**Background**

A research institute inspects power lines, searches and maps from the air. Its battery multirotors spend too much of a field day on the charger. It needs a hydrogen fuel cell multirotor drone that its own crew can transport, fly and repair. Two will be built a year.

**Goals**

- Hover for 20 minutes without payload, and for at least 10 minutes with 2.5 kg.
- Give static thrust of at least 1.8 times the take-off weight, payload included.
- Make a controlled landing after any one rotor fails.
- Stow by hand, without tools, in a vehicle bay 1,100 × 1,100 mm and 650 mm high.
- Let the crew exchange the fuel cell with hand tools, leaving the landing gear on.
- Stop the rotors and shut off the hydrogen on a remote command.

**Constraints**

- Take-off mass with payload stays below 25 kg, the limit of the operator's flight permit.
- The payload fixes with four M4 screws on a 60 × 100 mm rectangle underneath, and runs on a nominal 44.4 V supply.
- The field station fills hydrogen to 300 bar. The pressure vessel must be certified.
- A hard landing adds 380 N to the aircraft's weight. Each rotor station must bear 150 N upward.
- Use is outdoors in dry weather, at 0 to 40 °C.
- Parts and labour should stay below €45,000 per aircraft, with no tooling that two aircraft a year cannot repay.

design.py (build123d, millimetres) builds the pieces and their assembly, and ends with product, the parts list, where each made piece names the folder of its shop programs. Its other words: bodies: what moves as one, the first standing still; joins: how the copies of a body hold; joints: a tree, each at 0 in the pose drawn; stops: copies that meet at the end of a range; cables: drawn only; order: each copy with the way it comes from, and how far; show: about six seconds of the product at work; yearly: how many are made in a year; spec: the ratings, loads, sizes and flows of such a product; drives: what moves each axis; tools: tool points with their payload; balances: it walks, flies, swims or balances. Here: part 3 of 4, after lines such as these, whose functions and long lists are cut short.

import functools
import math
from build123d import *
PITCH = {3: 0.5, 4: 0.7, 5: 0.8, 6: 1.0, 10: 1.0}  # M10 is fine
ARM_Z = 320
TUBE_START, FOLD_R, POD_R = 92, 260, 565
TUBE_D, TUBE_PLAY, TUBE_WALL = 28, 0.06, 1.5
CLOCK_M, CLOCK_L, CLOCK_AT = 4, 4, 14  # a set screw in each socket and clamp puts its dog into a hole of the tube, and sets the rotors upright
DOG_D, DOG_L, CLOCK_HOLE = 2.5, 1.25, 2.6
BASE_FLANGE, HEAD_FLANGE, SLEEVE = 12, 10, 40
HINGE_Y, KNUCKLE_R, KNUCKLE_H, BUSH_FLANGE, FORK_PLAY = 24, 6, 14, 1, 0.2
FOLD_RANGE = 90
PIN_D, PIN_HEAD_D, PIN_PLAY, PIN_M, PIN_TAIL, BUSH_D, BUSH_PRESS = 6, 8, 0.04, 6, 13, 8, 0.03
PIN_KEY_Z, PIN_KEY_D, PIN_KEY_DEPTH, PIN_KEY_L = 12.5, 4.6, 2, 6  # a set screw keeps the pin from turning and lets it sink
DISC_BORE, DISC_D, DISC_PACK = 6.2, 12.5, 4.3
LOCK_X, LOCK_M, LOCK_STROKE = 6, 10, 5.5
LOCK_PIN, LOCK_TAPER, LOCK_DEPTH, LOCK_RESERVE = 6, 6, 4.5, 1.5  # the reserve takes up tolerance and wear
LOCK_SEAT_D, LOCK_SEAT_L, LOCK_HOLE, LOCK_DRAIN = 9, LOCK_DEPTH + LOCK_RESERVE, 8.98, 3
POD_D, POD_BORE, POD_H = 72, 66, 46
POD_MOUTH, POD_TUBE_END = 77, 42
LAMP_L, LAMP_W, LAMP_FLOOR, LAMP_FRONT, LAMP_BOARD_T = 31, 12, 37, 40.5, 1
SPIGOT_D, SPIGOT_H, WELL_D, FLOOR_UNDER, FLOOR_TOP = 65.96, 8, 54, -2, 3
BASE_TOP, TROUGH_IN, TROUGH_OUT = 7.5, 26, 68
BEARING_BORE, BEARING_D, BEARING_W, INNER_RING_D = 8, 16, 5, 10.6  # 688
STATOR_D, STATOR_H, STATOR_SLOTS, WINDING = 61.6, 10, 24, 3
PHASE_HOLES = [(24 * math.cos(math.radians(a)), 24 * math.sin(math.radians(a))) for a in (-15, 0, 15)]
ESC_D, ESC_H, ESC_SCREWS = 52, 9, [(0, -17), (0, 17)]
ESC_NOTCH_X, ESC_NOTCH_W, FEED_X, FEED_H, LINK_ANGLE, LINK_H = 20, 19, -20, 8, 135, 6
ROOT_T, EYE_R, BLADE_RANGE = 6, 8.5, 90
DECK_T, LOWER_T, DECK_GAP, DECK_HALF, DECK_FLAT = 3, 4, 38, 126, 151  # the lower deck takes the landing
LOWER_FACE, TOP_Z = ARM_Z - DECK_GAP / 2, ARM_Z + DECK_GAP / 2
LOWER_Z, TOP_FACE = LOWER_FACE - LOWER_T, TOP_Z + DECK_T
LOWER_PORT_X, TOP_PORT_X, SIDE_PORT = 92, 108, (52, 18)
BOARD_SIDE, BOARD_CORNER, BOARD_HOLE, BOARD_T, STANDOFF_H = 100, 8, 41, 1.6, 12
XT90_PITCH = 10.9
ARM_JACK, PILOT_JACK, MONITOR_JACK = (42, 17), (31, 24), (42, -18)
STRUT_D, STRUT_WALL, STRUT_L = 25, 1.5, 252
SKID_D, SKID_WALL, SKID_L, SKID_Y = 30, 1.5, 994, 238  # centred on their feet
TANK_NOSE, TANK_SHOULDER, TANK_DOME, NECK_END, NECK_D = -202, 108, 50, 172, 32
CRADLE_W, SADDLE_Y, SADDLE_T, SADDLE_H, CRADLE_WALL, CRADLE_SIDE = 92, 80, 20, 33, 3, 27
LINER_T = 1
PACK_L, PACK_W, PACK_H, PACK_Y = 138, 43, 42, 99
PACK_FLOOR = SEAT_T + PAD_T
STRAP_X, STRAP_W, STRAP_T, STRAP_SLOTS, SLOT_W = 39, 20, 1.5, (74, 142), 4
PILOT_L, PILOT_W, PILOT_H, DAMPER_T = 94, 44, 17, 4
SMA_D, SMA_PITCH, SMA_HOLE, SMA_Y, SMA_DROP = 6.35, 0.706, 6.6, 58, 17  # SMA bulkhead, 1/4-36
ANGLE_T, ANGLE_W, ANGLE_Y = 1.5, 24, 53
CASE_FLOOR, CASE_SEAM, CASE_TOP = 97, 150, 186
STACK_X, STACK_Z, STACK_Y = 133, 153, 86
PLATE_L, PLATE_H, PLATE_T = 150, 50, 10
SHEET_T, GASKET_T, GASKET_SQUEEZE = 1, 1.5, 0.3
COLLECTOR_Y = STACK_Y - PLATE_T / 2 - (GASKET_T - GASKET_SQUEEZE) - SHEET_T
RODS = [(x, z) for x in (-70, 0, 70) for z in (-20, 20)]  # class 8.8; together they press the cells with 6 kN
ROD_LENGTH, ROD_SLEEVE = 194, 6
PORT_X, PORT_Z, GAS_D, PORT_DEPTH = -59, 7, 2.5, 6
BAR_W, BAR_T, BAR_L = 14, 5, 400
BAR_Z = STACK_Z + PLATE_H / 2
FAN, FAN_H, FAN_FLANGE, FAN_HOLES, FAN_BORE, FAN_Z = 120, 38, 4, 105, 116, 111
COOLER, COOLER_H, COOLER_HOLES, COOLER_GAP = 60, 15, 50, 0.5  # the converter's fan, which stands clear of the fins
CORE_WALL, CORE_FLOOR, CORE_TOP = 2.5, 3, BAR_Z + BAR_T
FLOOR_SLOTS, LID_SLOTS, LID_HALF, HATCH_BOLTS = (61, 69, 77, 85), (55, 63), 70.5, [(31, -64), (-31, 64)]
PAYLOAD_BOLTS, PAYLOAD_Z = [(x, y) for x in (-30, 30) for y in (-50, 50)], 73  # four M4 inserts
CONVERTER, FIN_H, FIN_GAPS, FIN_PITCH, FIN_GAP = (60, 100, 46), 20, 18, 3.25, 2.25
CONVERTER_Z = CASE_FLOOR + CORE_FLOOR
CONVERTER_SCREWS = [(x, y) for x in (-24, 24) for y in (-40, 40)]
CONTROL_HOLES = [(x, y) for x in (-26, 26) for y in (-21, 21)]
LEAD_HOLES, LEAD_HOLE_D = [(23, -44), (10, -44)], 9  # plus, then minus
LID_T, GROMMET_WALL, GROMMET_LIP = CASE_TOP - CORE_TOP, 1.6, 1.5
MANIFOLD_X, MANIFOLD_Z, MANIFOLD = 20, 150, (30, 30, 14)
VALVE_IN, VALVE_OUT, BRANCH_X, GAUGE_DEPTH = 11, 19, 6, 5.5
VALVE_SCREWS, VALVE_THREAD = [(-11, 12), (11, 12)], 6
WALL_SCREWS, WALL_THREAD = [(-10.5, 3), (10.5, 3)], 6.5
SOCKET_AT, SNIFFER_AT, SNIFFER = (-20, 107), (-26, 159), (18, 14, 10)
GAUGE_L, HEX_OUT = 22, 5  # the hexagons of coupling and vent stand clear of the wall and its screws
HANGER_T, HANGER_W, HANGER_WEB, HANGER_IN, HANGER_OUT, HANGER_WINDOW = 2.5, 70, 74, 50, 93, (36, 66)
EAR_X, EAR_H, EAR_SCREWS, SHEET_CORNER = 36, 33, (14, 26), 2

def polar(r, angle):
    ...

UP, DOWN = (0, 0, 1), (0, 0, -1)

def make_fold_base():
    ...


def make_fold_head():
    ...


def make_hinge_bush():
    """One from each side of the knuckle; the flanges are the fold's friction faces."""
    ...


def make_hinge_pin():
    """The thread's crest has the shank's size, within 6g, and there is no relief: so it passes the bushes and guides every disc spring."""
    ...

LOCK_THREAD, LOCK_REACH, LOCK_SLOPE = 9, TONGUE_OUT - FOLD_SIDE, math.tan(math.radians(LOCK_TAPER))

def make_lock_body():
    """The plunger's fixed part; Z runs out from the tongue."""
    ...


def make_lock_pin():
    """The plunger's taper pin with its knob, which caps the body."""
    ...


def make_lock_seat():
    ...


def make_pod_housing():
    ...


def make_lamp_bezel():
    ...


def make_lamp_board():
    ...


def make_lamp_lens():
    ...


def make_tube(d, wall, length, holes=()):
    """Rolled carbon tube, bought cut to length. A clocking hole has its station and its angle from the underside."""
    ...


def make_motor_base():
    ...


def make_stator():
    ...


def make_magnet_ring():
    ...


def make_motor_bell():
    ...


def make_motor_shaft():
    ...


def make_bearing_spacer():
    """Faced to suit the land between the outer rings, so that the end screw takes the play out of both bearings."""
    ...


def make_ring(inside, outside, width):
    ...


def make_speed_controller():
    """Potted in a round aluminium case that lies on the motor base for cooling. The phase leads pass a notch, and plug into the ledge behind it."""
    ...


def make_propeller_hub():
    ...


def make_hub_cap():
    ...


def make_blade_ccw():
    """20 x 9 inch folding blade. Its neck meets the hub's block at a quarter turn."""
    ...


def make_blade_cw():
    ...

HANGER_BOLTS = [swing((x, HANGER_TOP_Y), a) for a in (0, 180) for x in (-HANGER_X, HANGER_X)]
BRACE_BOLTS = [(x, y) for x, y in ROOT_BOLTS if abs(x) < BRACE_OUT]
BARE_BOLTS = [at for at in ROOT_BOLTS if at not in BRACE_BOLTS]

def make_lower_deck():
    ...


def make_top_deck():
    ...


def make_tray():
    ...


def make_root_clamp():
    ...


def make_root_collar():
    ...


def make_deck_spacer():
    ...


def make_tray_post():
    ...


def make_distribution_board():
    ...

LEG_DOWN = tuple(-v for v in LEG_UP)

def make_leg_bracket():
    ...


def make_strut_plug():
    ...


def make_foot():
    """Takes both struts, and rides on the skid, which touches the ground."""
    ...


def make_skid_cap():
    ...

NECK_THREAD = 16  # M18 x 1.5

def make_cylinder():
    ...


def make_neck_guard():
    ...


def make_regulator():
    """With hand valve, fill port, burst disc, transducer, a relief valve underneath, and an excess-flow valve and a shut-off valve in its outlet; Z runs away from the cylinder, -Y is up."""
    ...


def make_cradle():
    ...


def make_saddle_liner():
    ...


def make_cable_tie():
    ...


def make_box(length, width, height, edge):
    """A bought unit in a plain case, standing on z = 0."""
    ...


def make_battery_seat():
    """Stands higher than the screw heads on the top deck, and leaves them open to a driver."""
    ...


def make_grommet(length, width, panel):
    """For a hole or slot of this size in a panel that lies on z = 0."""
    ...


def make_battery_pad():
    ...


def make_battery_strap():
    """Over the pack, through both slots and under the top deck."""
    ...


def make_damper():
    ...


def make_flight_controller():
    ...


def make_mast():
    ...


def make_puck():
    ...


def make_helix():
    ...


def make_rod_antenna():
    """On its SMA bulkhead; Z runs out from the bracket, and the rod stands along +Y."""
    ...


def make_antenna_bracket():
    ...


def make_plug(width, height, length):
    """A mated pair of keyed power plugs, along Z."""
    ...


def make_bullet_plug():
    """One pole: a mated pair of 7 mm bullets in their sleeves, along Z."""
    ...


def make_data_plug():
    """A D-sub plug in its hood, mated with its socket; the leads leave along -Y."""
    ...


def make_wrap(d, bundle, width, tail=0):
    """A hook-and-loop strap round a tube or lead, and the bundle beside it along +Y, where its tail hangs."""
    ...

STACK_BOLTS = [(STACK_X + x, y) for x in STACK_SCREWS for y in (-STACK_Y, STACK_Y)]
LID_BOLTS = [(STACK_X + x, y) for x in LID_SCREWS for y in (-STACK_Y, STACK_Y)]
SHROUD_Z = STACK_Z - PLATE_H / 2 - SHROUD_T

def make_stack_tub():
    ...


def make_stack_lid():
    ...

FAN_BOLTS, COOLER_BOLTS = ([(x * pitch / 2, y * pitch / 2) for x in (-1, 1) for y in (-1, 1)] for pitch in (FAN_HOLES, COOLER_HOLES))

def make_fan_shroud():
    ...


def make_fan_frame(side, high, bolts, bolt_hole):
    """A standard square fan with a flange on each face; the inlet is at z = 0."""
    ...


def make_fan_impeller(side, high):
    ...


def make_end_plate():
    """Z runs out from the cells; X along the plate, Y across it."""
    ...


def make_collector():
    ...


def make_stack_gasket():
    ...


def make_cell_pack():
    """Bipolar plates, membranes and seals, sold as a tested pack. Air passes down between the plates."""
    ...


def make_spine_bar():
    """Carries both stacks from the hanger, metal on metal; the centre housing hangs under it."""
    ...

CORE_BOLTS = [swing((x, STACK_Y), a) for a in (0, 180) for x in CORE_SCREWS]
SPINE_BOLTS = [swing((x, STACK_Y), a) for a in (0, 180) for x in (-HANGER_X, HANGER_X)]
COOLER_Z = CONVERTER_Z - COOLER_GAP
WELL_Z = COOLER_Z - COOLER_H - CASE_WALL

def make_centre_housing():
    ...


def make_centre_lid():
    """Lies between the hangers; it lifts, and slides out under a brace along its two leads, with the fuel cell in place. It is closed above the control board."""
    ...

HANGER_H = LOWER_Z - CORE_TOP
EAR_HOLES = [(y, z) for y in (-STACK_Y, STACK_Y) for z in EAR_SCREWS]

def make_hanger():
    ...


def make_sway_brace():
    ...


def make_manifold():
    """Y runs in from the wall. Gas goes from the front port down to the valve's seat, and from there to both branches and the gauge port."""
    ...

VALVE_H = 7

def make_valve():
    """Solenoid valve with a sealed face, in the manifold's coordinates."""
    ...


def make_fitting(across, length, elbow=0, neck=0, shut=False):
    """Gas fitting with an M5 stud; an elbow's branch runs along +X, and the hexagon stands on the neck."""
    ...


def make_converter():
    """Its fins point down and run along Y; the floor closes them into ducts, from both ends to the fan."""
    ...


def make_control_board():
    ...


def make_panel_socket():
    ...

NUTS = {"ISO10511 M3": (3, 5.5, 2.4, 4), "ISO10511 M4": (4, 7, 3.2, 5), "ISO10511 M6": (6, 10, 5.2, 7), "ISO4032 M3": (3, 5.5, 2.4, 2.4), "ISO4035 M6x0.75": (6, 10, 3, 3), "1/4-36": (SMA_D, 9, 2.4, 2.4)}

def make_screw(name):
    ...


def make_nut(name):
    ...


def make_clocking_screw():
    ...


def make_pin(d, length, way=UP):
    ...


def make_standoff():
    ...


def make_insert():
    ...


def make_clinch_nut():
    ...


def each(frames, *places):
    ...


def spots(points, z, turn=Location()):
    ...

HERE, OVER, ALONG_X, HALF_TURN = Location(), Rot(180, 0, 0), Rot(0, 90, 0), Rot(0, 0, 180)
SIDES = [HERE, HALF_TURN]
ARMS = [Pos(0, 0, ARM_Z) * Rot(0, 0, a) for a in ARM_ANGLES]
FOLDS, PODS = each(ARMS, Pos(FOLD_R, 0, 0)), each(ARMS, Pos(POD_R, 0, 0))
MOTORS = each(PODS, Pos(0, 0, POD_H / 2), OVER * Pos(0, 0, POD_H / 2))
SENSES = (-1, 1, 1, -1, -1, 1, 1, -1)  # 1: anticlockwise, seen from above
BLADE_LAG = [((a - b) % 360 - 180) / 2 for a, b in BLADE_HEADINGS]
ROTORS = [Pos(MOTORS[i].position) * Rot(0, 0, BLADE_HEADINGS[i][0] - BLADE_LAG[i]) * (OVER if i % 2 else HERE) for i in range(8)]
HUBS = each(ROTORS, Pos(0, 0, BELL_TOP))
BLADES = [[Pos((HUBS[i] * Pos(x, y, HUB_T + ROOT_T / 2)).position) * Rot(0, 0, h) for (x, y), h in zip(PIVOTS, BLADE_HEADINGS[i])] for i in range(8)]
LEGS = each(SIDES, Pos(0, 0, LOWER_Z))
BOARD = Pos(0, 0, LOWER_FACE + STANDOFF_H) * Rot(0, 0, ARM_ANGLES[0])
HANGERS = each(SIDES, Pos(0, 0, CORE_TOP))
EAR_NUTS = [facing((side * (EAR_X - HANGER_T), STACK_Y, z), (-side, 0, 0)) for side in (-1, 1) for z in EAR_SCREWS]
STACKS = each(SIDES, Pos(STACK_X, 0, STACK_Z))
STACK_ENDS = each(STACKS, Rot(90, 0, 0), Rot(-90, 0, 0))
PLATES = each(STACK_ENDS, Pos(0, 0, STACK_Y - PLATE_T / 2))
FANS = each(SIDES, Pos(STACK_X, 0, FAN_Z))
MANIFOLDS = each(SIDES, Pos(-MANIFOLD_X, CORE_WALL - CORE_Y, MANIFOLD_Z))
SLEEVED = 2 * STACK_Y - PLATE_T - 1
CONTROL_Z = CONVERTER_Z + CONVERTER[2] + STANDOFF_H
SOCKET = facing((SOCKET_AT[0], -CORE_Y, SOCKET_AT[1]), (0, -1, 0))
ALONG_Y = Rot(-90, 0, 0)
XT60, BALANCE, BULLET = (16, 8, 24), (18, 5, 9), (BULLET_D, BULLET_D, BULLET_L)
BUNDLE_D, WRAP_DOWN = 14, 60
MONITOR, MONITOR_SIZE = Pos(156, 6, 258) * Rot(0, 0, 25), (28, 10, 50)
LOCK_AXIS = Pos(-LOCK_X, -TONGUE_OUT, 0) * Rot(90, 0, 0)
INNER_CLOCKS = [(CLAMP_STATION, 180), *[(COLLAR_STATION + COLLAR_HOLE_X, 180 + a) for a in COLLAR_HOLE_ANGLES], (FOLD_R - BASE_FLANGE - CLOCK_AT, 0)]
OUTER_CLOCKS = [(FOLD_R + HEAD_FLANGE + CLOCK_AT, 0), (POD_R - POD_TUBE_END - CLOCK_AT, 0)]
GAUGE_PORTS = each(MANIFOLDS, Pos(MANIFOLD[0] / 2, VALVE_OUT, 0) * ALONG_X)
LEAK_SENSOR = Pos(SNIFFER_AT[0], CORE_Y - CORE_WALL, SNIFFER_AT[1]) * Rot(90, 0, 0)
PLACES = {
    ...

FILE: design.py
    "Clinch nut": each(HANGERS, *spots(HANGER_BOLTS[:2], HANGER_H - HANGER_T, OVER), *EAR_NUTS),
    "Hanger screw, thread lock": spots(HANGER_BOLTS, LOWER_FACE),
    "Sway brace": HANGERS,
    "Brace bolt, thread lock": spots(BRACE_BOLTS, LOWER_Z - HANGER_T, OVER),
    "Brace screw, thread lock": each(HANGERS, *[Pos(EAR_X + HANGER_T, y, z) * ALONG_X for y, z in EAR_HOLES]),
    "Spine bar": each(SIDES, Pos(0, STACK_Y, BAR_Z)),
    "Spine screw, thread lock": spots(SPINE_BOLTS, CORE_TOP + HANGER_T),
    "Housing screw, thread lock": spots(CORE_BOLTS, CORE_TOP),
    "Hatch screw, thread lock": spots(HATCH_BOLTS, CASE_TOP),
    "Insert": spots(CORE_BOLTS, BAR_Z) + spots(HATCH_BOLTS, CORE_TOP) + spots(PAYLOAD_BOLTS, PAYLOAD_Z, OVER),
    "Centre housing": [HERE],
    "Centre lid": [HERE],
    "Lead grommet": spots(LEAD_HOLES, CASE_TOP - LID_T),
    "Hybrid converter": [Pos(0, 0, CONVERTER_Z)],
    "Converter screw, thread lock": spots(CONVERTER_SCREWS, CASE_FLOOR, OVER),
    "Converter fan frame": [Pos(0, 0, COOLER_Z)],
    "Converter fan impeller": [Pos(0, 0, COOLER_Z)],
    "Converter fan screw": spots(COOLER_BOLTS, WELL_Z, OVER),
    "Leak sensor": [LEAK_SENSOR],
    "Pressure sensor": GAUGE_PORTS[:1],
    "Blanking plug": GAUGE_PORTS[1:],
    "Stack control board": [Pos(0, 0, CONTROL_Z)],
    "Panel socket": [SOCKET],
    "Socket nut": [SOCKET * Pos(0, 0, -CORE_WALL) * OVER],
    "Valve manifold": MANIFOLDS,
    "Solenoid valve": MANIFOLDS,
    "Valve screw, thread lock": each(MANIFOLDS, *spots(VALVE_SCREWS, -MANIFOLD[2] / 2 - VALVE_H, OVER)),
    "Manifold screw, thread lock": each(MANIFOLDS, *[Pos(x, -CORE_WALL, z) * Rot(90, 0, 0) for x, z in WALL_SCREWS]),
    "Quick coupling": [MANIFOLDS[0] * Rot(90, 0, 0)],
    "Purge vent": [MANIFOLDS[1] * Rot(90, 0, 0)],
    "Straight fitting": each(MANIFOLDS, *[Pos(x, MANIFOLD[1], 0) * ALONG_Y for x in (-BRANCH_X, BRANCH_X)]),
    "Elbow fitting": each(PLATES, Pos(-PLATE_L / 2, PORT_Z, PLATE_T / 2) * Location(Plane((0, 0, 0), x_dir=DOWN, z_dir=(-1, 0, 0)))),
    "Cell pack": STACKS,
    "Collector": each(STACK_ENDS, Pos(0, 0, COLLECTOR_Y)),
    "Stack gasket": each(STACK_ENDS, Pos(0, 0, COLLECTOR_Y + SHEET_T - GASKET_SQUEEZE / 2)),
    "End plate": PLATES,
    "Tie rod": each(STACK_ENDS[::2], *spots(RODS, ROD_LENGTH / 2)),
    "Rod sleeve": each(STACK_ENDS[::2], *spots(RODS, -SLEEVED / 2)),
    "Tie nut": each(PLATES, *spots(RODS, PLATE_T)),
    "Fan shroud": FANS,
    "Fan frame": FANS,
    "Fan impeller": FANS,
    "Fan screw": each(FANS, *spots(FAN_BOLTS, -FAN_H, OVER)),
    "Stack tub": SIDES,
    "Tub screw, thread lock": each(SIDES, *spots(STACK_BOLTS, SHROUD_Z - 4, OVER)),
    "Stack screw, thread lock": each(SIDES, *spots(STACK_BOLTS, BAR_Z + BAR_T)),
    "Stack lid": SIDES,
    "Lid screw, thread lock": each(SIDES, *spots(LID_BOLTS, CASE_TOP)),
}
INNER_TUBE_L, OUTER_TUBE_L = FOLD_R - BASE_FLANGE - TUBE_START, POD_R - POD_TUBE_END - FOLD_R - HEAD_FLANGE
FASTENERS = {
    "Root screw, thread lock": "ISO4762 M3x16", "Root bolt, thread lock": "ISO4762 M3x10", "Pin screw, thread lock": f"ISO4026 M{CLOCK_M}x{PIN_KEY_L}",
    "Hinge nut": f"ISO10511 M{PIN_M}", "Hatch screw, thread lock": "ISO7380 M4x10", "Converter fan screw": "TAPPING 4.2x9.5",
    "Spacer screw, thread lock": "ISO7380 M4x10", "Post screw, thread lock": "ISO7380 M4x10", "Standoff nut, thread lock": "ISO4032 M3",
    "Board screw, thread lock": "ISO7380 M3x8", "Clamp screw, thread lock": "ISO4762 M3x10", "Lamp screw, thread lock": "ISO7380 M3x6", "Motor screw, thread lock": "ISO10642 M3x8", "Controller screw, thread lock": "ISO7380 M3x14",
    "Shaft screw, thread lock": "ISO7380 M5x8", "Pivot screw, thread lock": "ISO7380 M3x8", "Hub screw, thread lock": "ISO7380 M3x20", "Bracket screw, thread lock": "ISO4762 M4x16",
    "Plug screw, thread lock": "ISO4762 M6x16", "Cradle screw": "ISO7380 M4x12", "Cradle nut": "ISO10511 M4", "Mast screw": "ISO4762 M3x12", "Mast nut": "ISO10511 M3",
    "Hanger screw, thread lock": "ISO7380 M4x10", "Spine screw, thread lock": "ISO7380 M4x10", "Housing screw, thread lock": "ISO7380 M4x12", "Converter screw, thread lock": "ISO7380 M4x10", "Socket nut": "ISO4035 M6x0.75",
    "Brace bolt, thread lock": "ISO4762 M3x12", "Brace screw, thread lock": "ISO7380 M4x10",
    "Valve screw, thread lock": "ISO4762 M3x12", "Manifold screw, thread lock": "ISO7380 M3x8", "Tie nut": "ISO10511 M4", "Fan screw": "TAPPING 3.5x50", "Tub screw, thread lock": "ISO7380 M4x12", "Stack screw, thread lock": "ISO10642 M4x12", "Lid screw, thread lock": "ISO10642 M3x6",
}


def placed(name, piece=None):
    """The copies of a piece; screws and nuts are drawn from their standard."""
    if piece is None:
        piece = (make_nut if FASTENERS[name] in NUTS else make_screw)(FASTENERS[name])
    return [place * piece for place in PLACES[name]]


if __name__ == "__main__":
    assembly = Compound(children=[
        *placed("Lower deck", make_lower_deck()),  # Lower deck
        *placed("Top deck", make_top_deck()),  # Top deck
        *placed("Port grommet", make_grommet(*SIDE_PORT, DECK_T)),  # Port grommet
        *placed("Lower port grommet", make_grommet(*SIDE_PORT, LOWER_T)),  # Lower port grommet
        *placed("Tray", make_tray()),  # Tray
        *placed("Root clamp", make_root_clamp()),  # Root clamp
        *placed("Root collar", make_root_collar()),  # Root collar
        *placed("Root screw, thread lock"),  # Root screw, thread lock
        *placed("Root bolt, thread lock"),  # Root bolt, thread lock
        *placed("Clocking screw, thread lock", make_clocking_screw()),  # Clocking screw, thread lock
        *placed("Deck spacer", make_deck_spacer()),  # Deck spacer
        *placed("Spacer screw, thread lock"),  # Spacer screw, thread lock
        *placed("Tray post", make_tray_post()),  # Tray post
        *placed("Post screw, thread lock"),  # Post screw, thread lock
        *placed("Distribution board", make_distribution_board()),  # Distribution board
        *placed("Standoff", make_standoff()),  # Standoff
        *placed("Standoff nut, thread lock"),  # Standoff nut, thread lock
        *placed("Board screw, thread lock"),  # Board screw, thread lock
        *placed("Inner arm tube", make_tube(TUBE_D - TUBE_PLAY, TUBE_WALL, INNER_TUBE_L, [(r - TUBE_START, a) for r, a in INNER_CLOCKS])),  # Inner arm tube
        *placed("Fold base", make_fold_base()),  # Fold base
        *placed("Fold head", make_fold_head()),  # Fold head
        *placed("Hinge pin", make_hinge_pin()),  # Hinge pin
        *placed("Hinge bush", make_hinge_bush()),  # Hinge bush
        *placed("Pin screw, thread lock"),  # Pin screw, thread lock
        *placed("Disc spring pack", make_ring(DISC_BORE, DISC_D, DISC_PACK)),  # Disc spring pack
        *placed("Hinge nut"),  # Hinge nut
        *placed("Lock body", make_lock_body()),  # Lock body
        *placed("Lock pin", make_lock_pin()),  # Lock pin
        *placed("Lock seat", make_lock_seat()),  # Lock seat
        *placed("Outer arm tube", make_tube(TUBE_D - TUBE_PLAY, TUBE_WALL, OUTER_TUBE_L, [(r - FOLD_R - HEAD_FLANGE, a) for r, a in OUTER_CLOCKS])),  # Outer arm tube
        *placed("Pod housing", make_pod_housing()),  # Pod housing
        *placed("Clamp screw, thread lock"),  # Clamp screw, thread lock
        *placed("Lamp bezel", make_lamp_bezel()),  # Lamp bezel
        *placed("Lamp board", make_lamp_board()),  # Lamp board
        *placed("Lamp lens", make_lamp_lens()),  # Lamp lens
        *placed("Lamp screw, thread lock"),  # Lamp screw, thread lock
        *placed("Motor base", make_motor_base()),  # Motor base
        *placed("Motor screw, thread lock"),  # Motor screw, thread lock
        *placed("Stator", make_stator()),  # Stator
        *placed("Speed controller", make_speed_controller()),  # Speed controller
        *placed("Controller screw, thread lock"),  # Controller screw, thread lock
        *placed("Bearing outer ring", make_ring(INNER_RING_D + 0.4, BEARING_D, BEARING_W)),  # Bearing outer ring
        *placed("Bearing inner ring", make_ring(BEARING_BORE, INNER_RING_D, BEARING_W)),  # Bearing inner ring
        *placed("Bearing spacer", make_bearing_spacer()),  # Bearing spacer
        *placed("Motor bell", make_motor_bell()),  # Motor bell
        *placed("Magnet ring", make_magnet_ring()),  # Magnet ring
        *placed("Motor shaft", make_motor_shaft()),  # Motor shaft
        *placed("Shaft screw, thread lock"),  # Shaft screw, thread lock
        *placed("Propeller hub", make_propeller_hub()),  # Propeller hub
        *placed("Propeller blade CW", make_blade_cw()),  # Propeller blade CW
        *placed("Propeller blade CCW", make_blade_ccw()),  # Propeller blade CCW
        *placed("Wave washer", make_ring(6.4, 12, 0.5)),  # Wave washer
        *placed("Hub cap", make_hub_cap()),  # Hub cap
        *placed("Pivot screw, thread lock"),  # Pivot screw, thread lock
        *placed("Hub screw, thread lock"),  # Hub screw, thread lock
        *placed("Leg bracket", make_leg_bracket()),  # Leg bracket
        *placed("Bracket screw, thread lock"),  # Bracket screw, thread lock
        *placed("Strut plug", make_strut_plug()),  # Strut plug
        *placed("Plug screw, thread lock"),  # Plug screw, thread lock
        *placed("Strut", make_tube(STRUT_D, STRUT_WALL, STRUT_L)),  # Strut
        *placed("Foot", make_foot()),  # Foot
        *placed("Skid", make_tube(SKID_D, SKID_WALL, SKID_L)),  # Skid
        *placed("Skid cap", make_skid_cap()),  # Skid cap
        *placed("Cradle", make_cradle()),  # Cradle
        *placed("Saddle liner", make_saddle_liner()),  # Saddle liner
        *placed("Cradle screw"),  # Cradle screw
        *placed("Cradle nut"),  # Cradle nut
        *placed("Hydrogen cylinder", make_cylinder()),  # Hydrogen cylinder
        *placed("Neck guard", make_neck_guard()),  # Neck guard
        *placed("Regulator", make_regulator()),  # Regulator
        *placed("Cable tie", make_cable_tie()),  # Cable tie
        *placed("Battery seat", make_battery_seat()),  # Battery seat
        *placed("Battery pad", make_battery_pad()),  # Battery pad
        *placed("Battery", make_box(PACK_L, PACK_W, PACK_H, 2)),  # Battery
        *placed("Battery strap", make_battery_strap()),  # Battery strap
        *placed("Damper", make_damper()),  # Damper
        *placed("Flight controller", make_flight_controller()),  # Flight controller
        *placed("Telemetry radio", make_box(30, 54, 12, 1.5)),  # Telemetry radio
        *placed("Radio receiver", make_box(28, 46, 12, 1.5)),  # Radio receiver
        *placed("Arming switch", make_box(18, 36, 12, 2)),  # Arming switch
        *placed("Mast", make_mast()),  # Mast
        *placed("Mast screw"),  # Mast screw
        *placed("Mast nut"),  # Mast nut
        *placed("Satellite receiver", make_puck()),  # Satellite receiver
        *placed("Helical antenna", make_helix()),  # Helical antenna
        *placed("Antenna bracket", make_antenna_bracket()),  # Antenna bracket
        *placed("Rod antenna", make_rod_antenna()),  # Rod antenna
        *placed("Antenna nut", make_nut("1/4-36")),  # Antenna nut
        *placed("Power plug", make_bullet_plug()),  # Power plug
        *placed("Return plug", make_bullet_plug()),  # Return plug
        *placed("Charge plug", make_plug(*XT60)),  # Charge plug
        *placed("Payload plug", make_plug(*XT60)),  # Payload plug
        *placed("Balance plug", make_plug(*BALANCE)),  # Balance plug
        *placed("Data plug", make_data_plug()),  # Data plug
        *placed("Strut wrap", make_wrap(STRUT_D, BUNDLE_D, STRAP_W)),  # Strut wrap
        *placed("Lead wrap", make_wrap(20, BUNDLE_D, STRAP_W)),  # Lead wrap
        *placed("Arm wrap", make_wrap(TUBE_D, BUNDLE_D, STRAP_W, 50)),  # Arm wrap
        *placed("Power monitor", make_box(*MONITOR_SIZE, 1.5)),  # Power monitor
        *placed("Hanger", make_hanger()),  # Hanger
        *placed("Clinch nut", make_clinch_nut()),  # Clinch nut
        *placed("Hanger screw, thread lock"),  # Hanger screw, thread lock
        *placed("Sway brace", make_sway_brace()),  # Sway brace
        *placed("Brace bolt, thread lock"),  # Brace bolt, thread lock
        *placed("Brace screw, thread lock"),  # Brace screw, thread lock
        *placed("Spine bar", make_spine_bar()),  # Spine bar
        *placed("Hatch screw, thread lock"),  # Hatch screw, thread lock
        *placed("Spine screw, thread lock"),  # Spine screw, thread lock
        *placed("Housing screw, thread lock"),  # Housing screw, thread lock
        *placed("Insert", make_insert()),  # Insert
        *placed("Centre housing", make_centre_housing()),  # Centre housing
        *placed("Centre lid", make_centre_lid()),  # Centre lid
        *placed("Lead grommet", make_grommet(LEAD_HOLE_D, LEAD_HOLE_D, LID_T)),  # Lead grommet
        *placed("Hybrid converter", make_converter()),  # Hybrid converter
        *placed("Converter screw, thread lock"),  # Converter screw, thread lock
        *placed("Converter fan frame", make_fan_frame(COOLER, COOLER_H, COOLER_BOLTS, 3.3)),  # Converter fan frame
        *placed("Converter fan impeller", make_fan_impeller(COOLER, COOLER_H)),  # Converter fan impeller
        *placed("Converter fan screw"),  # Converter fan screw
        *placed("Leak sensor", make_box(*SNIFFER, 1)),  # Leak sensor
        *placed("Pressure sensor", make_fitting(12, GAUGE_L, shut=True)),  # Pressure sensor
        *placed("Blanking plug", make_fitting(8, 4, shut=True)),  # Blanking plug
        *placed("Stack control board", make_control_board()),  # Stack control board
        *placed("Panel socket", make_panel_socket()),  # Panel socket
        *placed("Socket nut"),  # Socket nut
        *placed("Valve manifold", make_manifold()),  # Valve manifold
        *placed("Solenoid valve", make_valve()),  # Solenoid valve
        *placed("Valve screw, thread lock"),  # Valve screw, thread lock
        *placed("Manifold screw, thread lock"),  # Manifold screw, thread lock
        *placed("Quick coupling", make_fitting(11, 24, neck=HEX_OUT)),  # Quick coupling
        *placed("Purge vent", make_fitting(9, 14, neck=HEX_OUT)),  # Purge vent
        *placed("Straight fitting", make_fitting(9, 12)),  # Straight fitting
        *placed("Elbow fitting", make_fitting(9, 12, 13)),  # Elbow fitting
        *placed("Cell pack", make_cell_pack()),  # Cell pack
        *placed("Collector", make_collector()),  # Collector
        *placed("Stack gasket", make_stack_gasket()),  # Stack gasket
        *placed("End plate", make_end_plate()),  # End plate
        *placed("Tie rod", make_pin(4, ROD_LENGTH, DOWN)),  # Tie rod
        *placed("Rod sleeve", make_ring(4.1, ROD_SLEEVE, SLEEVED)),  # Rod sleeve
        *placed("Tie nut"),  # Tie nut
        *placed("Fan shroud", make_fan_shroud()),  # Fan shroud
        *placed("Fan frame", make_fan_frame(FAN, FAN_H, FAN_BOLTS, 4.3)),  # Fan frame
        *placed("Fan impeller", make_fan_impeller(FAN, FAN_H)),  # Fan impeller
        *placed("Fan screw"),  # Fan screw
        *placed("Stack tub", make_stack_tub()),  # Stack tub
        *placed("Tub screw, thread lock"),  # Tub screw, thread lock
        *placed("Stack screw, thread lock"),  # Stack screw, thread lock
        *placed("Stack lid", make_stack_lid()),  # Stack lid
        *placed("Lid screw, thread lock"),  # Lid screw, thread lock
    ])


# ---------------------------------------------------------------- product

def some(name, k=0, of=1):
    """The copies of a piece in the k-th of so many like assemblies."""
    count = len(PLACES[name]) // of
    return [f"{name}-{k * count + i + 1}" for i in range(count)]


def one(name, k=0):
    return f"{name}-{k + 1}"


def all_of(names, k, of):
    return [copy for name in names for copy in some(name, k, of)]


def point(frame, at=(0, 0, 0)):
    return [round(v, 3) for v in (frame * Pos(at)).position]


def way(frame, along):
    return [round(v, 6) for v in ((frame * Pos(along)).position - frame.position).normalized()]


def put(copies, along=UP, travel=40):
    """Steps that bring copies in along their own axis; those that come the same way share a step."""
    steps = {}
    for copy in [copies] if isinstance(copies, str) else copies:
        name, number = copy.rsplit("-", 1)
        steps.setdefault(tuple(way(PLACES[name][int(number) - 1], along)), []).append(copy)
    return [{"put": same, "from": list(source), "travel": travel} for source, same in steps.items()]


def first(copy):
    return [{"put": [copy]}]


def tied(copies):
    return [{"put": [copy], "in_place": "tied"} for copy in copies]


def group(name, steps, source, travel):
    return [{"group": name, "steps": steps}, {"put": ["@" + name], "from": list(source), "travel": travel}]


def made(name, material, finish):
    return {name: {"folder": name.lower().replace(" ", "_"), "material": material, "finish": finish}}


def bought(name, title, material, finish, grams, *threads, **more):
    return {name: {"bought": title, "material": material, "finish": finish, "grams": grams, **({"threads": list(threads)} if threads else {}), **more}}


def thread(male, d, pitch, start, end):
    return {"male": male, "d": d, "pitch": pitch, "from": list(start), "to": list(end)}


ALU, SHEET_ALU, STAINLESS, LAMINATE, CARBON = "aluminium 6061-T6", "aluminium 5052-H32", "stainless steel 303", "G10 laminate", "carbon fibre"
STRONG_ALU, HARD_STAINLESS = "aluminium 7075-T6", "stainless steel 420"
BLACK_ALU, BLACK, DARK, WEAVE = "#1b1f26 anodised", "black plastic", "#26282b plastic", "#2b2d2f plastic"
MOTOR = "frameless brushless outrunner motor 62 x 10, 24 slots, 28 magnets, 180 rpm/V, 44.4 V, 58 A peak, sensorless"
FAN_UNIT = "fan 120 x 38 with brushless motor, 12 V 36 W, speed signal, ball bearings"
COOLER_UNIT = "fan 60 x 15 with brushless motor, 12 V 4 W, 14 L/s free, speed signal, ball bearings"
PLUNGER = f"index plunger M10 x 1 with spring of 25 N, hardened taper pin {LOCK_PIN} and stroke {LOCK_STROKE + LOCK_RESERVE:.0f}, thread lock"
ARM_TUBE = f"carbon fibre tube 28 x 25, ground to {TUBE_D - TUBE_PLAY} +0/-0.04, drilled and cut to"
M5_STUD = thread(True, 5, 0.8, (0, 0, 0), (0, 0, -4))

PIECES = {
    **made("Lower deck", LAMINATE, WEAVE), **made("Top deck", LAMINATE, WEAVE), **made("Tray", LAMINATE, WEAVE),
    **made("Root clamp", ALU, BLACK_ALU), **made("Root collar", ALU, BLACK_ALU), **made("Deck spacer", ALU, BLACK_ALU), **made("Tray post", ALU, BLACK_ALU),
    **made("Fold base", ALU, BLACK_ALU), **made("Fold head", ALU, BLACK_ALU), **made("Hinge bush", "phosphor bronze", "bronze"), **made("Hinge pin", HARD_STAINLESS, "stainless steel"),
    **made("Pod housing", ALU, BLACK_ALU), **made("Lamp bezel", "PA12", BLACK), **made("Lamp lens", "ASA", "#3ce67d plastic"), **made("Lamp board", "FR4", "green plastic"),
    **made("Motor base", ALU, "aluminium"), **made("Motor bell", ALU, "aluminium"), **made("Motor shaft", HARD_STAINLESS, "stainless steel"), **made("Bearing spacer", STAINLESS, "stainless steel"),
    **made("Propeller hub", STRONG_ALU, BLACK_ALU), **made("Hub cap", STRONG_ALU, BLACK_ALU),
    **made("Leg bracket", ALU, BLACK_ALU), **made("Strut plug", ALU, "#9c1f2e anodised"), **made("Foot", "PA12", "#2f8fd0 plastic"), **made("Skid cap", ALU, BLACK_ALU),
    **made("Cradle", "PA12", BLACK), **made("Neck guard", "PA12", "#c8402c plastic"), **made("Mast", "PA12", BLACK), **made("Antenna bracket", SHEET_ALU, BLACK_ALU),
    **made("Battery seat", "PA12", BLACK), **made("Battery pad", "rubber EPDM", "black rubber"), **made("Damper", "foam", "black rubber"), **made("Distribution board", "FR4", "green plastic"),
    **made("Hanger", SHEET_ALU, BLACK_ALU), **made("Sway brace", SHEET_ALU, BLACK_ALU), **made("Spine bar", ALU, "aluminium"), **made("Centre housing", "PA12", DARK), **made("Centre lid", "PA12", DARK),
    **made("Stack tub", "PA12", DARK), **made("Stack lid", "PA12", DARK), **made("Fan shroud", "PA12", BLACK), **made("End plate", ALU, "aluminium"),
    **made("Collector", "copper", "gold"), **made("Stack gasket", "rubber EPDM", "black rubber"), **made("Valve manifold", ALU, "aluminium"), **made("Stack control board", "FR4", "green plastic"),
    **bought("Inner arm tube", f"{ARM_TUBE} {INNER_TUBE_L}", CARBON, WEAVE, 30),
    **bought("Outer arm tube", f"{ARM_TUBE} {OUTER_TUBE_L}", CARBON, WEAVE, 49),
    **bought("Strut", f"carbon fibre tube 25 x 22 x {STRUT_L}", CARBON, WEAVE, 43),
    **bought("Skid", f"carbon fibre tube 30 x 27 x {SKID_L}", CARBON, WEAVE, 206),
    **bought("Stator", MOTOR, "electrical steel M270-35A", "copper", 135),
    **bought("Magnet ring", MOTOR, "mild steel S235", "#1b222c paint", 66),
    **bought("Speed controller", "brushless speed controller 12S, 60 A a phase, with settable supply current limit and heat derating, sensorless, round case", ALU, BLACK_ALU, 62),
    **bought("Propeller blade CW", "folding propeller blade 20 x 9 inch CW, carbon-filled polymer", "PA6-GF30", "#55595a plastic", 24),
    **bought("Propeller blade CCW", "folding propeller blade 20 x 9 inch CCW, carbon-filled polymer", "PA6-GF30", "#55595a plastic", 24),
    **bought("Hydrogen cylinder", "carbon-wrapped hydrogen cylinder 2 L 300 bar, 705 Wh, neck M18 x 1.5", CARBON, "#4a4f50 paint", 1250, thread(False, 18, 1.5, (0, 0, NECK_END), (0, 0, NECK_END - NECK_THREAD - 2))),
    **bought("Regulator", "hydrogen regulator 300 to 0.9 bar with hand valve, fill port, burst disc, transducer, relief valve 1.5 bar, excess-flow valve 250 L/min, normally closed solenoid valve 5 V 2 W with logic input, and neck O-ring", ALU, "aluminium", 335, thread(True, 18, 1.5, (0, 0, 0), (0, 0, -NECK_THREAD))),
    **bought("Cable tie", "releasable cable tie 5 x 450", "PA6", BLACK, 4, flexible=True),
    **bought("Saddle liner", f"self-adhesive EPDM tape {SADDLE_T} x {LINER_T}", "rubber EPDM", "black rubber", 2),
    **bought("Battery", "lithium polymer battery 6S 22.2 V 3.3 Ah 60C with protection and thermistor", "PVC", "#4f7ba0 plastic", 500),
    **bought("Battery strap", "hook-and-loop strap 20 x 300", "fabric", "black fabric", 7, flexible=True),
    **bought("Strut wrap", "hook-and-loop strap 20 x 150", "fabric", "black fabric", 3, flexible=True),
    **bought("Lead wrap", "hook-and-loop strap 20 x 130, orange", "fabric", "#e8743c fabric", 3, flexible=True),
    **bought("Arm wrap", "hook-and-loop strap 20 x 200", "fabric", "#4d5355 fabric", 4, flexible=True),
    **bought("Power monitor", "in-line current and voltage sensor 60 V 200 A, for charge and discharge", "ABS", "#3a3f40 plastic", 15),
    **bought("Lead grommet", "rubber grommet for a hole of 9, panel 3", "rubber EPDM", "black rubber", 0.5),
    **bought("Port grommet", "oval rubber grommet for a slot of 52 x 18, panel 3", "rubber EPDM", "black rubber", 2),
    **bought("Lower port grommet", "oval rubber grommet for a slot of 52 x 18, panel 4", "rubber EPDM", "black rubber", 2),
    **bought("Disc spring pack", "disc springs DIN 2093 A 12.5, two sets of three, free height 4.7, 2 kN at 4.3", "stainless spring steel 301", "stainless steel", 3),
    **bought("Clocking screw, thread lock", f"set screw with dog point ISO 4028 M{CLOCK_M} x {CLOCK_L}", "stainless steel 304", "blackened steel", 0.2,
             thread(True, CLOCK_M, PITCH[CLOCK_M], (0, 0, 0), (0, 0, DOG_L - CLOCK_L))),
    **bought("Lock body", PLUNGER, STAINLESS, "blackened steel", 9, thread(True, LOCK_M, PITCH[LOCK_M], (0, 0, 0), (0, 0, -LOCK_THREAD))),
    **bought("Lock pin", PLUNGER, HARD_STAINLESS, "stainless steel", 11),
    **bought("Lock seat", f"hardened taper bush {LOCK_SEAT_D} x {LOCK_SEAT_L:.0f} for index plungers", HARD_STAINLESS, "stainless steel", 2),
    **bought("Wave washer", "wave spring washer 6.4 x 12 x 0.2, free height 1.0, 30 N at 0.6", "stainless spring steel 301", "stainless steel", 0.1),
    **bought("Rod sleeve", f"PTFE tube 6 x 4 x {SLEEVED}", "PTFE", "white plastic", 5),
    **bought("Flight controller", "flight controller 5 V 2.5 W with gyroscopes, accelerometers, barometer and eight motor outputs", "ABS", BLACK, 75),
    **bought("Telemetry radio", "telemetry radio 868 MHz 5 V 1 W", "ABS", BLACK, 25),
    **bought("Radio receiver", "control receiver 2.4 GHz 5 V with motor stop channel", "ABS", BLACK, 18),
    **bought("Arming switch", "arming switch with lamp, 5 V", "ABS", "#d8352b plastic", 10),
    **bought("Satellite receiver", "GNSS receiver puck with compass and status lamp, 5 V", "ASA", "#3a3f40 plastic", 50),
    **bought("Helical antenna", "helical antenna with SMA bulkhead", "ASA", "#4a5458 plastic", 25, thread(True, SMA_D, SMA_PITCH, (0, 0, 0), (0, 0, -DECK_T - 6))),
    **bought("Rod antenna", "rod antenna 2.4 GHz with elbow and SMA bulkhead", "ASA", BLACK, 16, thread(True, SMA_D, SMA_PITCH, (0, 0, 0), (0, 0, -ANGLE_T - 5))),
    **bought("Antenna nut", "SMA bulkhead nut 1/4-36 with toothed face", "brass C360", "nickel", 1, thread(False, SMA_D, SMA_PITCH, (0, 0, 0), (0, 0, 2.4))),
    **bought("Power plug", "anti-spark bullet plug pair AS150, 150 A, red", "PA6", "#d8352b plastic", 22),
    **bought("Return plug", "bullet plug pair AS150, 150 A, black", "PA6", BLACK, 22),
    **bought("Charge plug", "socket XT60 with cap", "PA6", "#e9c23c plastic", 5),
    **bought("Payload plug", "plug pair XT60", "PA6", "#e9c23c plastic", 7),
    **bought("Balance plug", "balance plug JST XH 7 pin", "PA6", "white plastic", 1),
    **bought("Data plug", "D-sub 9 plug pair with hood", "ABS", "#50585a plastic", 30),
    **bought("Panel socket", "panel socket 6 pin with plug, M6 x 0.75", "brass C360", "nickel", 6, thread(True, 6, 0.75, (0, 0, 0), (0, 0, -CORE_WALL - 5))),
    **bought("Standoff", "hexagon standoff M3 x 12, male and female", "brass C360", "nickel", 2, thread(True, 3, 0.5, (0, 0, 0), (0, 0, -6)), thread(False, 3, 0.5, (0, 0, STANDOFF_H), (0, 0, STANDOFF_H - 8))),
    **bought("Cell pack", "open-cathode PEM cell pack, 60 cells, 1.25 kW at 39 V, with thermistor and face seals at its ports", "stainless steel 316", "#5c5f63 paint", 950),
    **bought("Hybrid converter", "fuel cell hybrid converter 2.4 kW, 50 V out, on a finned heat sink, with fuse, reverse blocking, enable and current limit inputs, voltage and current signals of both stacks and 12 V 12 A auxiliary supply from the bus",
             ALU, BLACK_ALU, 540, *[thread(False, 4, 0.7, (x, y, 0), (x, y, 9)) for x, y in CONVERTER_SCREWS], *[thread(False, 3, 0.5, (x, y, CONVERTER[2]), (x, y, CONVERTER[2] - 7)) for x, y in CONTROL_HOLES]),
    **bought("Fan frame", FAN_UNIT, "PBT-GF30", BLACK, 200),
    **bought("Fan impeller", FAN_UNIT, "PBT-GF30", BLACK, 90),
    **bought("Converter fan frame", COOLER_UNIT, "PBT-GF30", BLACK, 30),
    **bought("Converter fan impeller", COOLER_UNIT, "PBT-GF30", BLACK, 15),
    **bought("Leak sensor", "hydrogen leak sensor 0 to 4 %, 5 V", "ABS", BLACK, 5),
    **bought("Pressure sensor", "pressure sensor for hydrogen 0 to 2 bar, 5 V, M5, with seal", "stainless steel 316", "stainless steel", 14, M5_STUD),
    **bought("Blanking plug", "blanking plug M5 with seal", "stainless steel 316", "stainless steel", 2, M5_STUD),
    **bought("Solenoid valve", "solenoid valve 2/2 for hydrogen, normally closed, 12 V 2 W, with face seals", "stainless steel 316", "stainless steel", 45),

    **bought("Quick coupling", "quick coupling M5 for 6 mm hose, with seal", "stainless steel 316", "stainless steel", 14, M5_STUD),
    **bought("Purge vent", "vent M5 with sintered flame arrester and seal", "stainless steel 316", "stainless steel", 4, M5_STUD),
    **bought("Straight fitting", "push-in fitting M5 for 4 mm hose, with seal", "stainless steel 316", "stainless steel", 4, M5_STUD),
    **bought("Elbow fitting", "push-in swivel elbow M5 for 4 mm hose, with seal", "stainless steel 316", "stainless steel", 6, M5_STUD),
    "Bearing outer ring": {"bought": "BEARING 688"}, "Bearing inner ring": {"bought": "BEARING 688"},
    "Clinch nut": {"bought": "CLINCH M4"}, "Insert": {"bought": "INSERT M4x8"}, "Tie rod": {"bought": f"ROD M4x{ROD_LENGTH}"},
    **{name: {"bought": standard, "finish": "stainless steel"} for name, standard in FASTENERS.items()},
}
for name in ("Motor screw, thread lock", "Lamp screw, thread lock", "Pivot screw, thread lock", "Lid screw, thread lock", "Root bolt, thread lock", "Brace bolt, thread lock"):
    PIECES[name]["finish"] = "blackened steel"


def blade(i, j):
    return one("Propeller blade CCW" if SENSES[i] > 0 else "Propeller blade CW", 2 * SENSES[:i].count(SENSES[i]) + j)


def rotor_name(i):
    return f"{('upper', 'lower')[i % 2]} rotor {i // 2 + 1}"


BODIES, JOINTS, STOPS, DRIVES = {"frame": ["Lower deck-1"]}, [], [], []
for k, fold in enumerate(FOLDS):
    arm, lock = f"arm {k + 1}", f"lock {k + 1}"
    BODIES[arm] = all_of(["Fold head", "Hinge bush", "Outer arm tube", "Pod housing", "Lamp bezel", "Lamp board", "Lamp lens", "Lamp screw, thread lock", "Motor base", "Motor screw, thread lock",
                          "Stator", "Speed controller", "Controller screw, thread lock", "Bearing outer ring", "Lock body"], k, 4)
    BODIES[arm] += some("Clamp screw, thread lock", k, 4)[2:] + some("Clocking screw, thread lock", k, 4)[len(INNER_CLOCKS):]
    BODIES[lock] = [one("Lock pin", k)]
    # The plunger holds the arm open, and the hinge's friction holds it folded
    JOINTS += [{"name": lock, "type": "slide", "on": arm, "moves": lock, "at": point(fold * LOCK_AXIS), "axis": way(fold * LOCK_AXIS, UP), "range": [0, LOCK_STROKE], "holds_by": [one("Lock body", k), one("Lock pin", k)]},
               {"name": f"fold {k + 1}", "type": "hinge", "on": "frame", "moves": arm, "at": point(fold, (0, HINGE_Y, 0)), "axis": UP, "range": [0, FOLD_RANGE], "after": {lock: LOCK_STROKE},
                "holds_by": [one("Lock pin", k), one("Lock seat", k)]}]
    STOPS += [{"joint": f"fold {k + 1}", "at": at, "between": [one("Fold head", k), one("Fold base", k)]} for at in (0, FOLD_RANGE)]
    STOPS.append({"joint": lock, "at": 0, "between": [one("Lock pin", k), one("Lock seat", k)]})
for i, rotor in enumerate(ROTORS):
    name = rotor_name(i)
    BODIES[name] = all_of(["Motor bell", "Magnet ring", "Motor shaft", "Bearing inner ring", "Bearing spacer", "Shaft screw, thread lock", "Propeller hub", "Wave washer", "Hub cap",
                           "Pivot screw, thread lock", "Hub screw, thread lock"], i, 8)
    JOINTS.append({"name": name, "type": "hinge", "on": f"arm {i // 2 + 1}", "moves": name, "at": point(rotor), "axis": [0, 0, SENSES[i]]})
    # Direct drive: 1.2 N m lasting, 2.9 N m at 58 A in the phases, 6,290 rpm at most
    DRIVES.append({"joint": name, "by": [one("Stator", i), one("Magnet ring", i)], "rated": 1.2, "peak": 2.9, "speed": 6290 * 6})
    for j, lag in enumerate((BLADE_LAG[i], -BLADE_LAG[i])):
        pivot, ends = f"blade {2 * i + j + 1}", [-BLADE_RANGE - lag, BLADE_RANGE - lag]
        BODIES[pivot] = [blade(i, j)]
        JOINTS.append({"name": pivot, "type": "hinge", "on": name, "moves": pivot, "at": point(BLADES[i][j]), "axis": UP, "range": ends, "holds_by": [one("Wave washer", 2 * i + j), blade(i, j)]})
        STOPS += [{"joint": pivot, "at": at, "between": [blade(i, j), one("Propeller hub", i)]} for at in ends]
for k, fan in enumerate(FANS):
    name = f"fan {k + 1}"
    BODIES[name] = [one("Fan impeller", k)]
    JOINTS.append({"name": name, "type": "hinge", "on": "frame", "moves": name, "at": point(fan), "axis": UP})
    DRIVES.append({"joint": name, "by": [one("Fan frame", k), one("Fan impeller", k)], "rated": 0.035, "peak": 0.06, "speed": 7000 * 6})
BODIES["converter fan"] = ["Converter fan impeller-1"]
JOINTS.append({"name": "converter fan", "type": "hinge", "on": "frame", "moves": "converter fan", "at": [0, 0, COOLER_Z], "axis": UP})
DRIVES.append({"joint": "converter fan", "by": ["Converter fan frame-1", "Converter fan impeller-1"], "rated": 0.003, "peak": 0.006, "speed": 7000 * 6})


def joined(names, to, kind):
    """Joins each copy of one piece to its copy of another."""
    many, few = len(PLACES[names]), len(PLACES[to])
    return [[one(names, i), one(to, i * few // many), kind] for i in range(many)]


JOINS = [join for pair in [
    ("Root clamp", "Inner arm tube", "clamp"), ("Root collar", "Inner arm tube", "clamp"), ("Fold base", "Inner arm tube", "clamp"), ("Fold head", "Outer arm tube", "clamp"),
    ("Pod housing", "Outer arm tube", "clamp"), ("Lock seat", "Fold base", "press"), ("Hinge bush", "Fold head", "press"), ("Lamp board", "Lamp bezel", "glue"), ("Lamp lens", "Lamp board", "glue"),
    ("Stator", "Motor base", "glue"), ("Magnet ring", "Motor bell", "glue"), ("Motor shaft", "Motor bell", "press"), ("Bearing outer ring", "Motor base", "press"),
    ("Strut", "Strut plug", "glue"), ("Strut", "Foot", "glue"), ("Skid", "Foot", "glue"), ("Skid cap", "Skid", "glue"),
    ("Saddle liner", "Cradle", "glue"), ("Neck guard", "Hydrogen cylinder", "glue"), ("Cable tie", "Hydrogen cylinder", "tie"), ("Cable tie", "Cradle", "tie"),
    ("Battery seat", "Top deck", "glue"), ("Battery pad", "Battery seat", "glue"), ("Battery strap", "Battery", "tie"), ("Battery strap", "Top deck", "tie"),
    ("Clinch nut", "Hanger", "press"),
    ("Insert", "Centre housing", "press"),  # set in hot
    # The avionics sit on double-sided foam tape, and peel off for service
    ("Damper", "Top deck", "glue"), ("Flight controller", "Damper", "glue"), ("Telemetry radio", "Top deck", "glue"), ("Radio receiver", "Top deck", "glue"),
    ("Arming switch", "Tray", "glue"), ("Satellite receiver", "Mast", "glue"), ("Leak sensor", "Centre housing", "glue"),
] for join in joined(*pair)]
JOINS += [["Strut wrap-1", "Strut-3", "tie"], ["Arm wrap-1", "Inner arm tube-4", "tie"]]  # the lead wrap and the power monitor hang on their leads alone
JOINS.append(["Data plug-1", "Leg bracket-2", "glue"])  # only the socket's half is taped on


def motor_steps(i):
    axis = way(MOTORS[i], UP)
    bearings = [{"put": [one("Bearing outer ring", n), one("Bearing inner ring", n)], "from": way(PLACES["Bearing outer ring"][n], UP), "travel": 25} for n in (2 * i, 2 * i + 1)]
    rotor = first(one("Motor bell", i)) + put(one("Motor shaft", i)) + put(one("Magnet ring", i), DOWN, 30)
    return (first(one("Motor base", i)) + bearings[:1] + put(one("Bearing spacer", i)) + bearings[1:] + put(one("Stator", i)) + group(f"rotor {i + 1}", rotor, axis, 40)
            + put(one("Shaft screw, thread lock", i)) + put(one("Speed controller", i), DOWN) + put(some("Controller screw, thread lock", i, 8)))


def arm_steps(k):
    screws, out = some("Clamp screw, thread lock", k, 4), way(ARMS[k], (1, 0, 0))
    clocks = some("Clocking screw, thread lock", k, 4)
    base = first(one("Fold base", k)) + put(one("Lock seat", k), UP, 15)
    head = first(one("Fold head", k)) + put(some("Hinge bush", k, 4), DOWN, 25)
    lamp = first(one("Lamp bezel", k)) + put(one("Lamp board", k), UP, 15) + put(one("Lamp lens", k), UP, 15)
    steps = (base + group(f"fold head {k + 1}", head, out, 30) + put(one("Hinge pin", k), UP, 50) + put(one("Pin screw, thread lock", k), UP, 15) + put(one("Disc spring pack", k), UP, 15) + put(one("Hinge nut", k), UP, 15)
             + put([one("Lock body", k), one("Lock pin", k)], UP, 20) + put(one("Inner arm tube", k), DOWN, 50) + put(one("Outer arm tube", k), UP, 50) + put(one("Pod housing", k), (1, 0, 0), 50)
             + put(clocks[-3:], UP, 10) + put(screws) + put(some("Root clamp", k, 4) + some("Root collar", k, 4), UP, 20) + put(clocks[:-3], UP, 15) + put(some("Root screw, thread lock", k, 4), UP, 30)
             + group(f"lamp {k + 1}", lamp, out, 30) + put(some("Lamp screw, thread lock", k, 4), UP, 15))
    # The upper motor is plugged to the arm's leads through the pod's open end; the lower one is plugged to the link's loop before it goes in
    for i in (2 * k, 2 * k + 1):
        steps += group(f"motor {i + 1}", motor_steps(i), way(MOTORS[i], UP), 40) + put(some("Motor screw, thread lock", i, 8), UP, 15)
    return steps


def leg_steps(k):
    steps = first(one("Leg bracket", k)) + put(some("Strut plug", k, 2), DOWN, 15) + put(some("Plug screw, thread lock", k, 2)) + put(some("Strut", k, 2), UP, 50)
    return steps + put(one("Foot", k), LEG_DOWN, 60) + put(one("Skid", k), UP, 600) + put(some("Skid cap", k, 2), DOWN, 20)


def stack_steps(k):
    steps = first(one("Cell pack", k)) + put(some("Collector", k, 2), UP, 20) + put(some("Stack gasket", k, 2), UP, 20) + put(some("Rod sleeve", k, 2), UP, 170)
    return steps + put(some("End plate", k, 2), UP, 20) + put(some("Tie rod", k, 2), UP, 200) + put(some("Tie nut", k, 2), UP, 15) + put(some("Elbow fitting", k, 2), UP, 15)


def half_steps(k):
    fan = first(one("Fan shroud", k)) + [{"put": [one("Fan frame", k), one("Fan impeller", k)], "from": DOWN, "travel": 30}] + put(some("Fan screw", k, 2), UP, 55)
    return first(one("Stack tub", k)) + group(f"fan {k + 1}", fan, UP, 100) + group(f"stack {k + 1}", stack_steps(k), UP, 50) + put(some("Tub screw, thread lock", k, 2), UP, 45)


def fuel_cell_steps():
    steps = first("Centre housing-1") + put(some("Insert"), UP, 15) + put("Panel socket-1", UP, 15) + [{"put": ["Socket nut-1"], "path": [[0, 40, 0], [0, 0, 100]]}]
    for k in range(2):
        valve = first(one("Valve manifold", k)) + put(one("Solenoid valve", k), DOWN, 15) + put(some("Valve screw, thread lock", k, 2)) + put(some("Straight fitting", k, 2), UP, 15)
        valve += put(("Pressure sensor-1", "Blanking plug-1")[k], UP, 15)
        steps += [{"group": f"valve {k + 1}", "steps": valve}, {"put": [f"@valve {k + 1}"], "path": [[20 * v for v in way(MANIFOLDS[k], (0, 1, 0))], [0, 0, 80]]}]
        steps += put(some("Manifold screw, thread lock", k, 2), UP, 15) + put(("Quick coupling-1", "Purge vent-1")[k], UP, 15)
    steps += [{"put": ["Leak sensor-1"], "path": [[0, -12, 0], [0, 0, 40]]}] + put(["Converter fan frame-1", "Converter fan impeller-1"], UP, 110) + put(some("Converter fan screw"), UP, 15)
    steps += put("Hybrid converter-1", UP, 90) + put(some("Converter screw, thread lock"), UP, 15) + put(some("Standoff", 1, 2), UP, 60) + put("Stack control board-1") + put(some("Board screw, thread lock", 1, 2))
    steps += put(some("Spine bar"), UP, 15) + put(some("Housing screw, thread lock"), UP, 25)
    for k in range(2):
        steps += group(f"half {k + 1}", half_steps(k), DOWN, 120) + put(some("Stack screw, thread lock", k, 2), UP, 25)
    # Hoses and leads are joined, and tried for leaks, while all three lids are off
    steps += put(some("Stack lid"), UP, 45) + put(some("Lid screw, thread lock"), UP, 25) + put("Centre lid-1", UP, 15) + put(some("Lead grommet"), UP, 10) + put(some("Hatch screw, thread lock"), UP, 15)
    for k in range(2):
        steps += group(f"hanger {k + 1}", first(one("Hanger", k)) + put(some("Clinch nut", k, 2), UP, 10), UP, 20)
    return steps + put(some("Spine screw, thread lock"), UP, 25)


def frame_steps():
    steps = first("Lower deck-1") + put(some("Lower port grommet"), UP, 10) + put(some("Standoff", 0, 2), DOWN, 15) + put(some("Board screw, thread lock", 0, 2)) + put("Distribution board-1") + put(some("Standoff nut, thread lock"), UP, 10)
    bolts, bare = some("Root bolt, thread lock"), len(BARE_BOLTS) // 4
    for k in range(4):
        steps += group(f"arm {k + 1}", arm_steps(k), UP, 60) + put(bolts[k * bare:(k + 1) * bare], UP, 15)
    for k in range(2):
        near = [one("Brace bolt, thread lock", i) for i, (x, _) in enumerate(BRACE_BOLTS) if (x < 0) == k]
        steps += put(one("Sway brace", k), DOWN, 20) + put(near, UP, 15)
    top = first("Top deck-1") + put(some("Port grommet"), UP, 10) + put(some("Tray post"), UP, 10) + put(some("Post screw, thread lock", 0, 2), UP, 15) + put(some("Deck spacer"), DOWN, 10) + put(some("Spacer screw, thread lock"), UP, 15)
    steps += group("top deck", top, UP, 60) + put(bolts[len(BARE_BOLTS):], UP, 15)
    for k in range(2):
        steps += group(f"leg {k + 1}", leg_steps(k), way(LEGS[k], LEG_DOWN), 30) + put(some("Bracket screw, thread lock", k, 2), UP, 25)
    # The hangers rise between the braces. For an exchange both stay on the frame: without its four spine screws the fuel cell slides out between the legs.
    steps += group("fuel cell", fuel_cell_steps(), DOWN, 310) + put(some("Hanger screw, thread lock"), UP, 70)
    return steps + put(some("Brace screw, thread lock"), UP, 15)


def outfit_steps():
    steps = put(["Damper-1", "Telemetry radio-1", "Radio receiver-1", *some("Battery seat")], UP, 70) + put(["Flight controller-1", *some("Battery pad")], UP, 70) + put(some("Battery"), UP, 70) + tied(some("Battery strap"))
    tray = (first("Tray-1") + put(["Cradle-1", "Mast-1", "Helical antenna-1", "Arming switch-1"], UP, 15) + put(some("Saddle liner"), UP, 40) + put(some("Cradle screw") + some("Mast screw"))
            + put(some("Cradle nut") + some("Mast nut") + ["Antenna nut-3"], UP, 15))
    steps += group("tray", tray, UP, 40)
    for k in range(2):
        steps += group(f"antenna {k + 1}", first(one("Antenna bracket", k)) + put(one("Rod antenna", k), UP, 15) + put(one("Antenna nut", k), UP, 10), way(SIDES[k], (1, 0, 0)), 30)
    steps += put(some("Post screw, thread lock", 1, 2), UP, 130) + put("Satellite receiver-1", UP, 15)
    steps += group("cylinder", first("Hydrogen cylinder-1") + put("Neck guard-1", UP, 70) + put("Regulator-1", UP, 30), UP, 100) + tied(some("Cable tie"))
    steps += put("Data plug-1", UP, 20) + tied(["Strut wrap-1", "Arm wrap-1", "Lead wrap-1"])
    plugs = [(place.position.X, one(name, k)) for name in ("Balance plug", "Charge plug", "Power plug", "Return plug", "Payload plug", "Power monitor") for k, place in enumerate(PLACES[name])]
    steps += [{"put": [copy], "from": [math.copysign(1, x), 0, 0], "travel": 30} for x, copy in sorted(plugs)]
    for i in range(8):
        axis = way(HUBS[i], UP)
        propeller = (first(one("Propeller hub", i)) + [{"put": [blade(i, 0), blade(i, 1)], "from": axis, "travel": 20}] + put(some("Wave washer", i, 8), UP, 10)
                     + put(one("Hub cap", i), UP, 10) + put(some("Pivot screw, thread lock", i, 8), UP, 15))
        steps += group(f"propeller {i + 1}", propeller, axis, 20) + put(some("Hub screw, thread lock", i, 8), UP, 25)
    return steps


def cable(d, finish, *stations):
    """Stations are a body, a frame, a point in that frame and the cable's heading there."""
    return {"d": d, "finish": finish, "through": [[body, point(frame, at), way(frame, heading)] for body, frame, at, heading in stations]}


def via(*pairs, frame=HERE, body="frame"):
    return [(body, frame, at, heading) for at, heading in pairs]


RED, LEAD, GREY, HOSE = "#d8402f rubber", "black rubber", "#4a4f52 rubber", "#1e2022 plastic"
EAST, WEST, NORTH, SOUTH = (1, 0, 0), (-1, 0, 0), (0, 1, 0), (0, -1, 0)
COIL_R, COIL_PITCH = 7.5, 48
BOARD_FACE = BOARD.position.Z + BOARD_T
PACK_END, PACK_Z = PACK_L / 2, TOP_FACE + PACK_FLOOR + PACK_H / 2
PILOT_Z, RADIO_Z = TOP_FACE + DAMPER_T + 8, TOP_FACE + 6
CONVERTER_TOP, CONTROL_FACE = CONVERTER_Z + CONVERTER[2], CONTROL_Z + BOARD_T


def on_board(at):
    return point(BOARD, (*at, BOARD_T))


def arm_cables(k):
    arm, root, fold, pod = f"arm {k + 1}", ARMS[k], FOLDS[k], PODS[k]
    case_z, board_z = POD_H / 2 + FLOOR_UNDER - ESC_H, BOARD_FACE - ARM_Z
    feed_z, link_z = case_z - FEED_H / 2, case_z - LINK_H / 2

    def run(y, z, start):
        """Three loose turns in the inner tube give the 38 mm that the fold takes."""
        turns = [((TUBE_START + 6 + COIL_PITCH * n / 4, *polar(COIL_R, start + 90 * n)), (COIL_PITCH, *polar(2 * math.pi * COIL_R * (0 < n < 12), start + 90 * n + 90))) for n in range(13)]
        return (via(*turns, frame=root) + via(((2 * HEAD_FLANGE, *polar(COIL_R, start)), EAST), frame=fold, body=arm)
                + via(((-POD_TUBE_END, y, z), EAST), frame=pod, body=arm))

    def link(r):
        """The loop to the lower controller runs round the pod's wall, and lets that motor come out by 80 mm."""
        ends = [(LINK_ANGLE - 13, link_z, r - 4), (60, 2, r), (0, -4.5, r), (-60, -6, r), (13 - LINK_ANGLE, -link_z, r - 4)]
        return via(*[((*polar(radius, a), z), (*polar(1, a - 90), -0.25 * (a == 60))) for a, z, radius in ends], frame=pod, body=arm)

    cables = []
    for side, colour in ((-1, RED), (1, LEAD)):
        cables.append(cable(5, colour, *via(((BOARD_SIDE / 2, side * XT90_PITCH / 2, board_z + 5), EAST), frame=root), *run(side * 4.5, 3, 270 + 60 * side), *via(((FEED_X, side * 4.5, feed_z), EAST), frame=pod, body=arm)))
        cables.append(cable(3, colour, *link(25 + 3.2 * side)))
    cables.append(cable(3, GREY, *via(((*ARM_JACK, board_z), UP), ((56, 16, board_z + 14), (1, -0.3, 0)), frame=root), *run(0, 7, 90), *via(((FEED_X, 0, feed_z), EAST), frame=pod, body=arm)))
    cables.append(cable(2, GREY, *link(25)))
    cables.append(cable(2, LEAD, *via(((FEED_X + 10, 0, feed_z - 2), (1, 0, -0.5)), ((12, 0, 0), EAST), ((LAMP_FLOOR, 0, 0), EAST), frame=pod, body=arm)))
    for motor in MOTORS[2 * k:2 * k + 2]:
        cables += [cable(3.2, LEAD, *via(((x, y, BASE_TOP - WINDING), DOWN), ((x, y, FLOOR_UNDER - ESC_H - 3), DOWN), frame=motor, body=arm)) for x, y in PHASE_HOLES]
    return cables


def pin(plug, size, end, pole, leaving):
    """Where a lead meets a plug."""
    return via(((pole * size[0] / 4, 0, end * size[2] / 2), (0, 0, end if leaving else -end)), frame=plug)
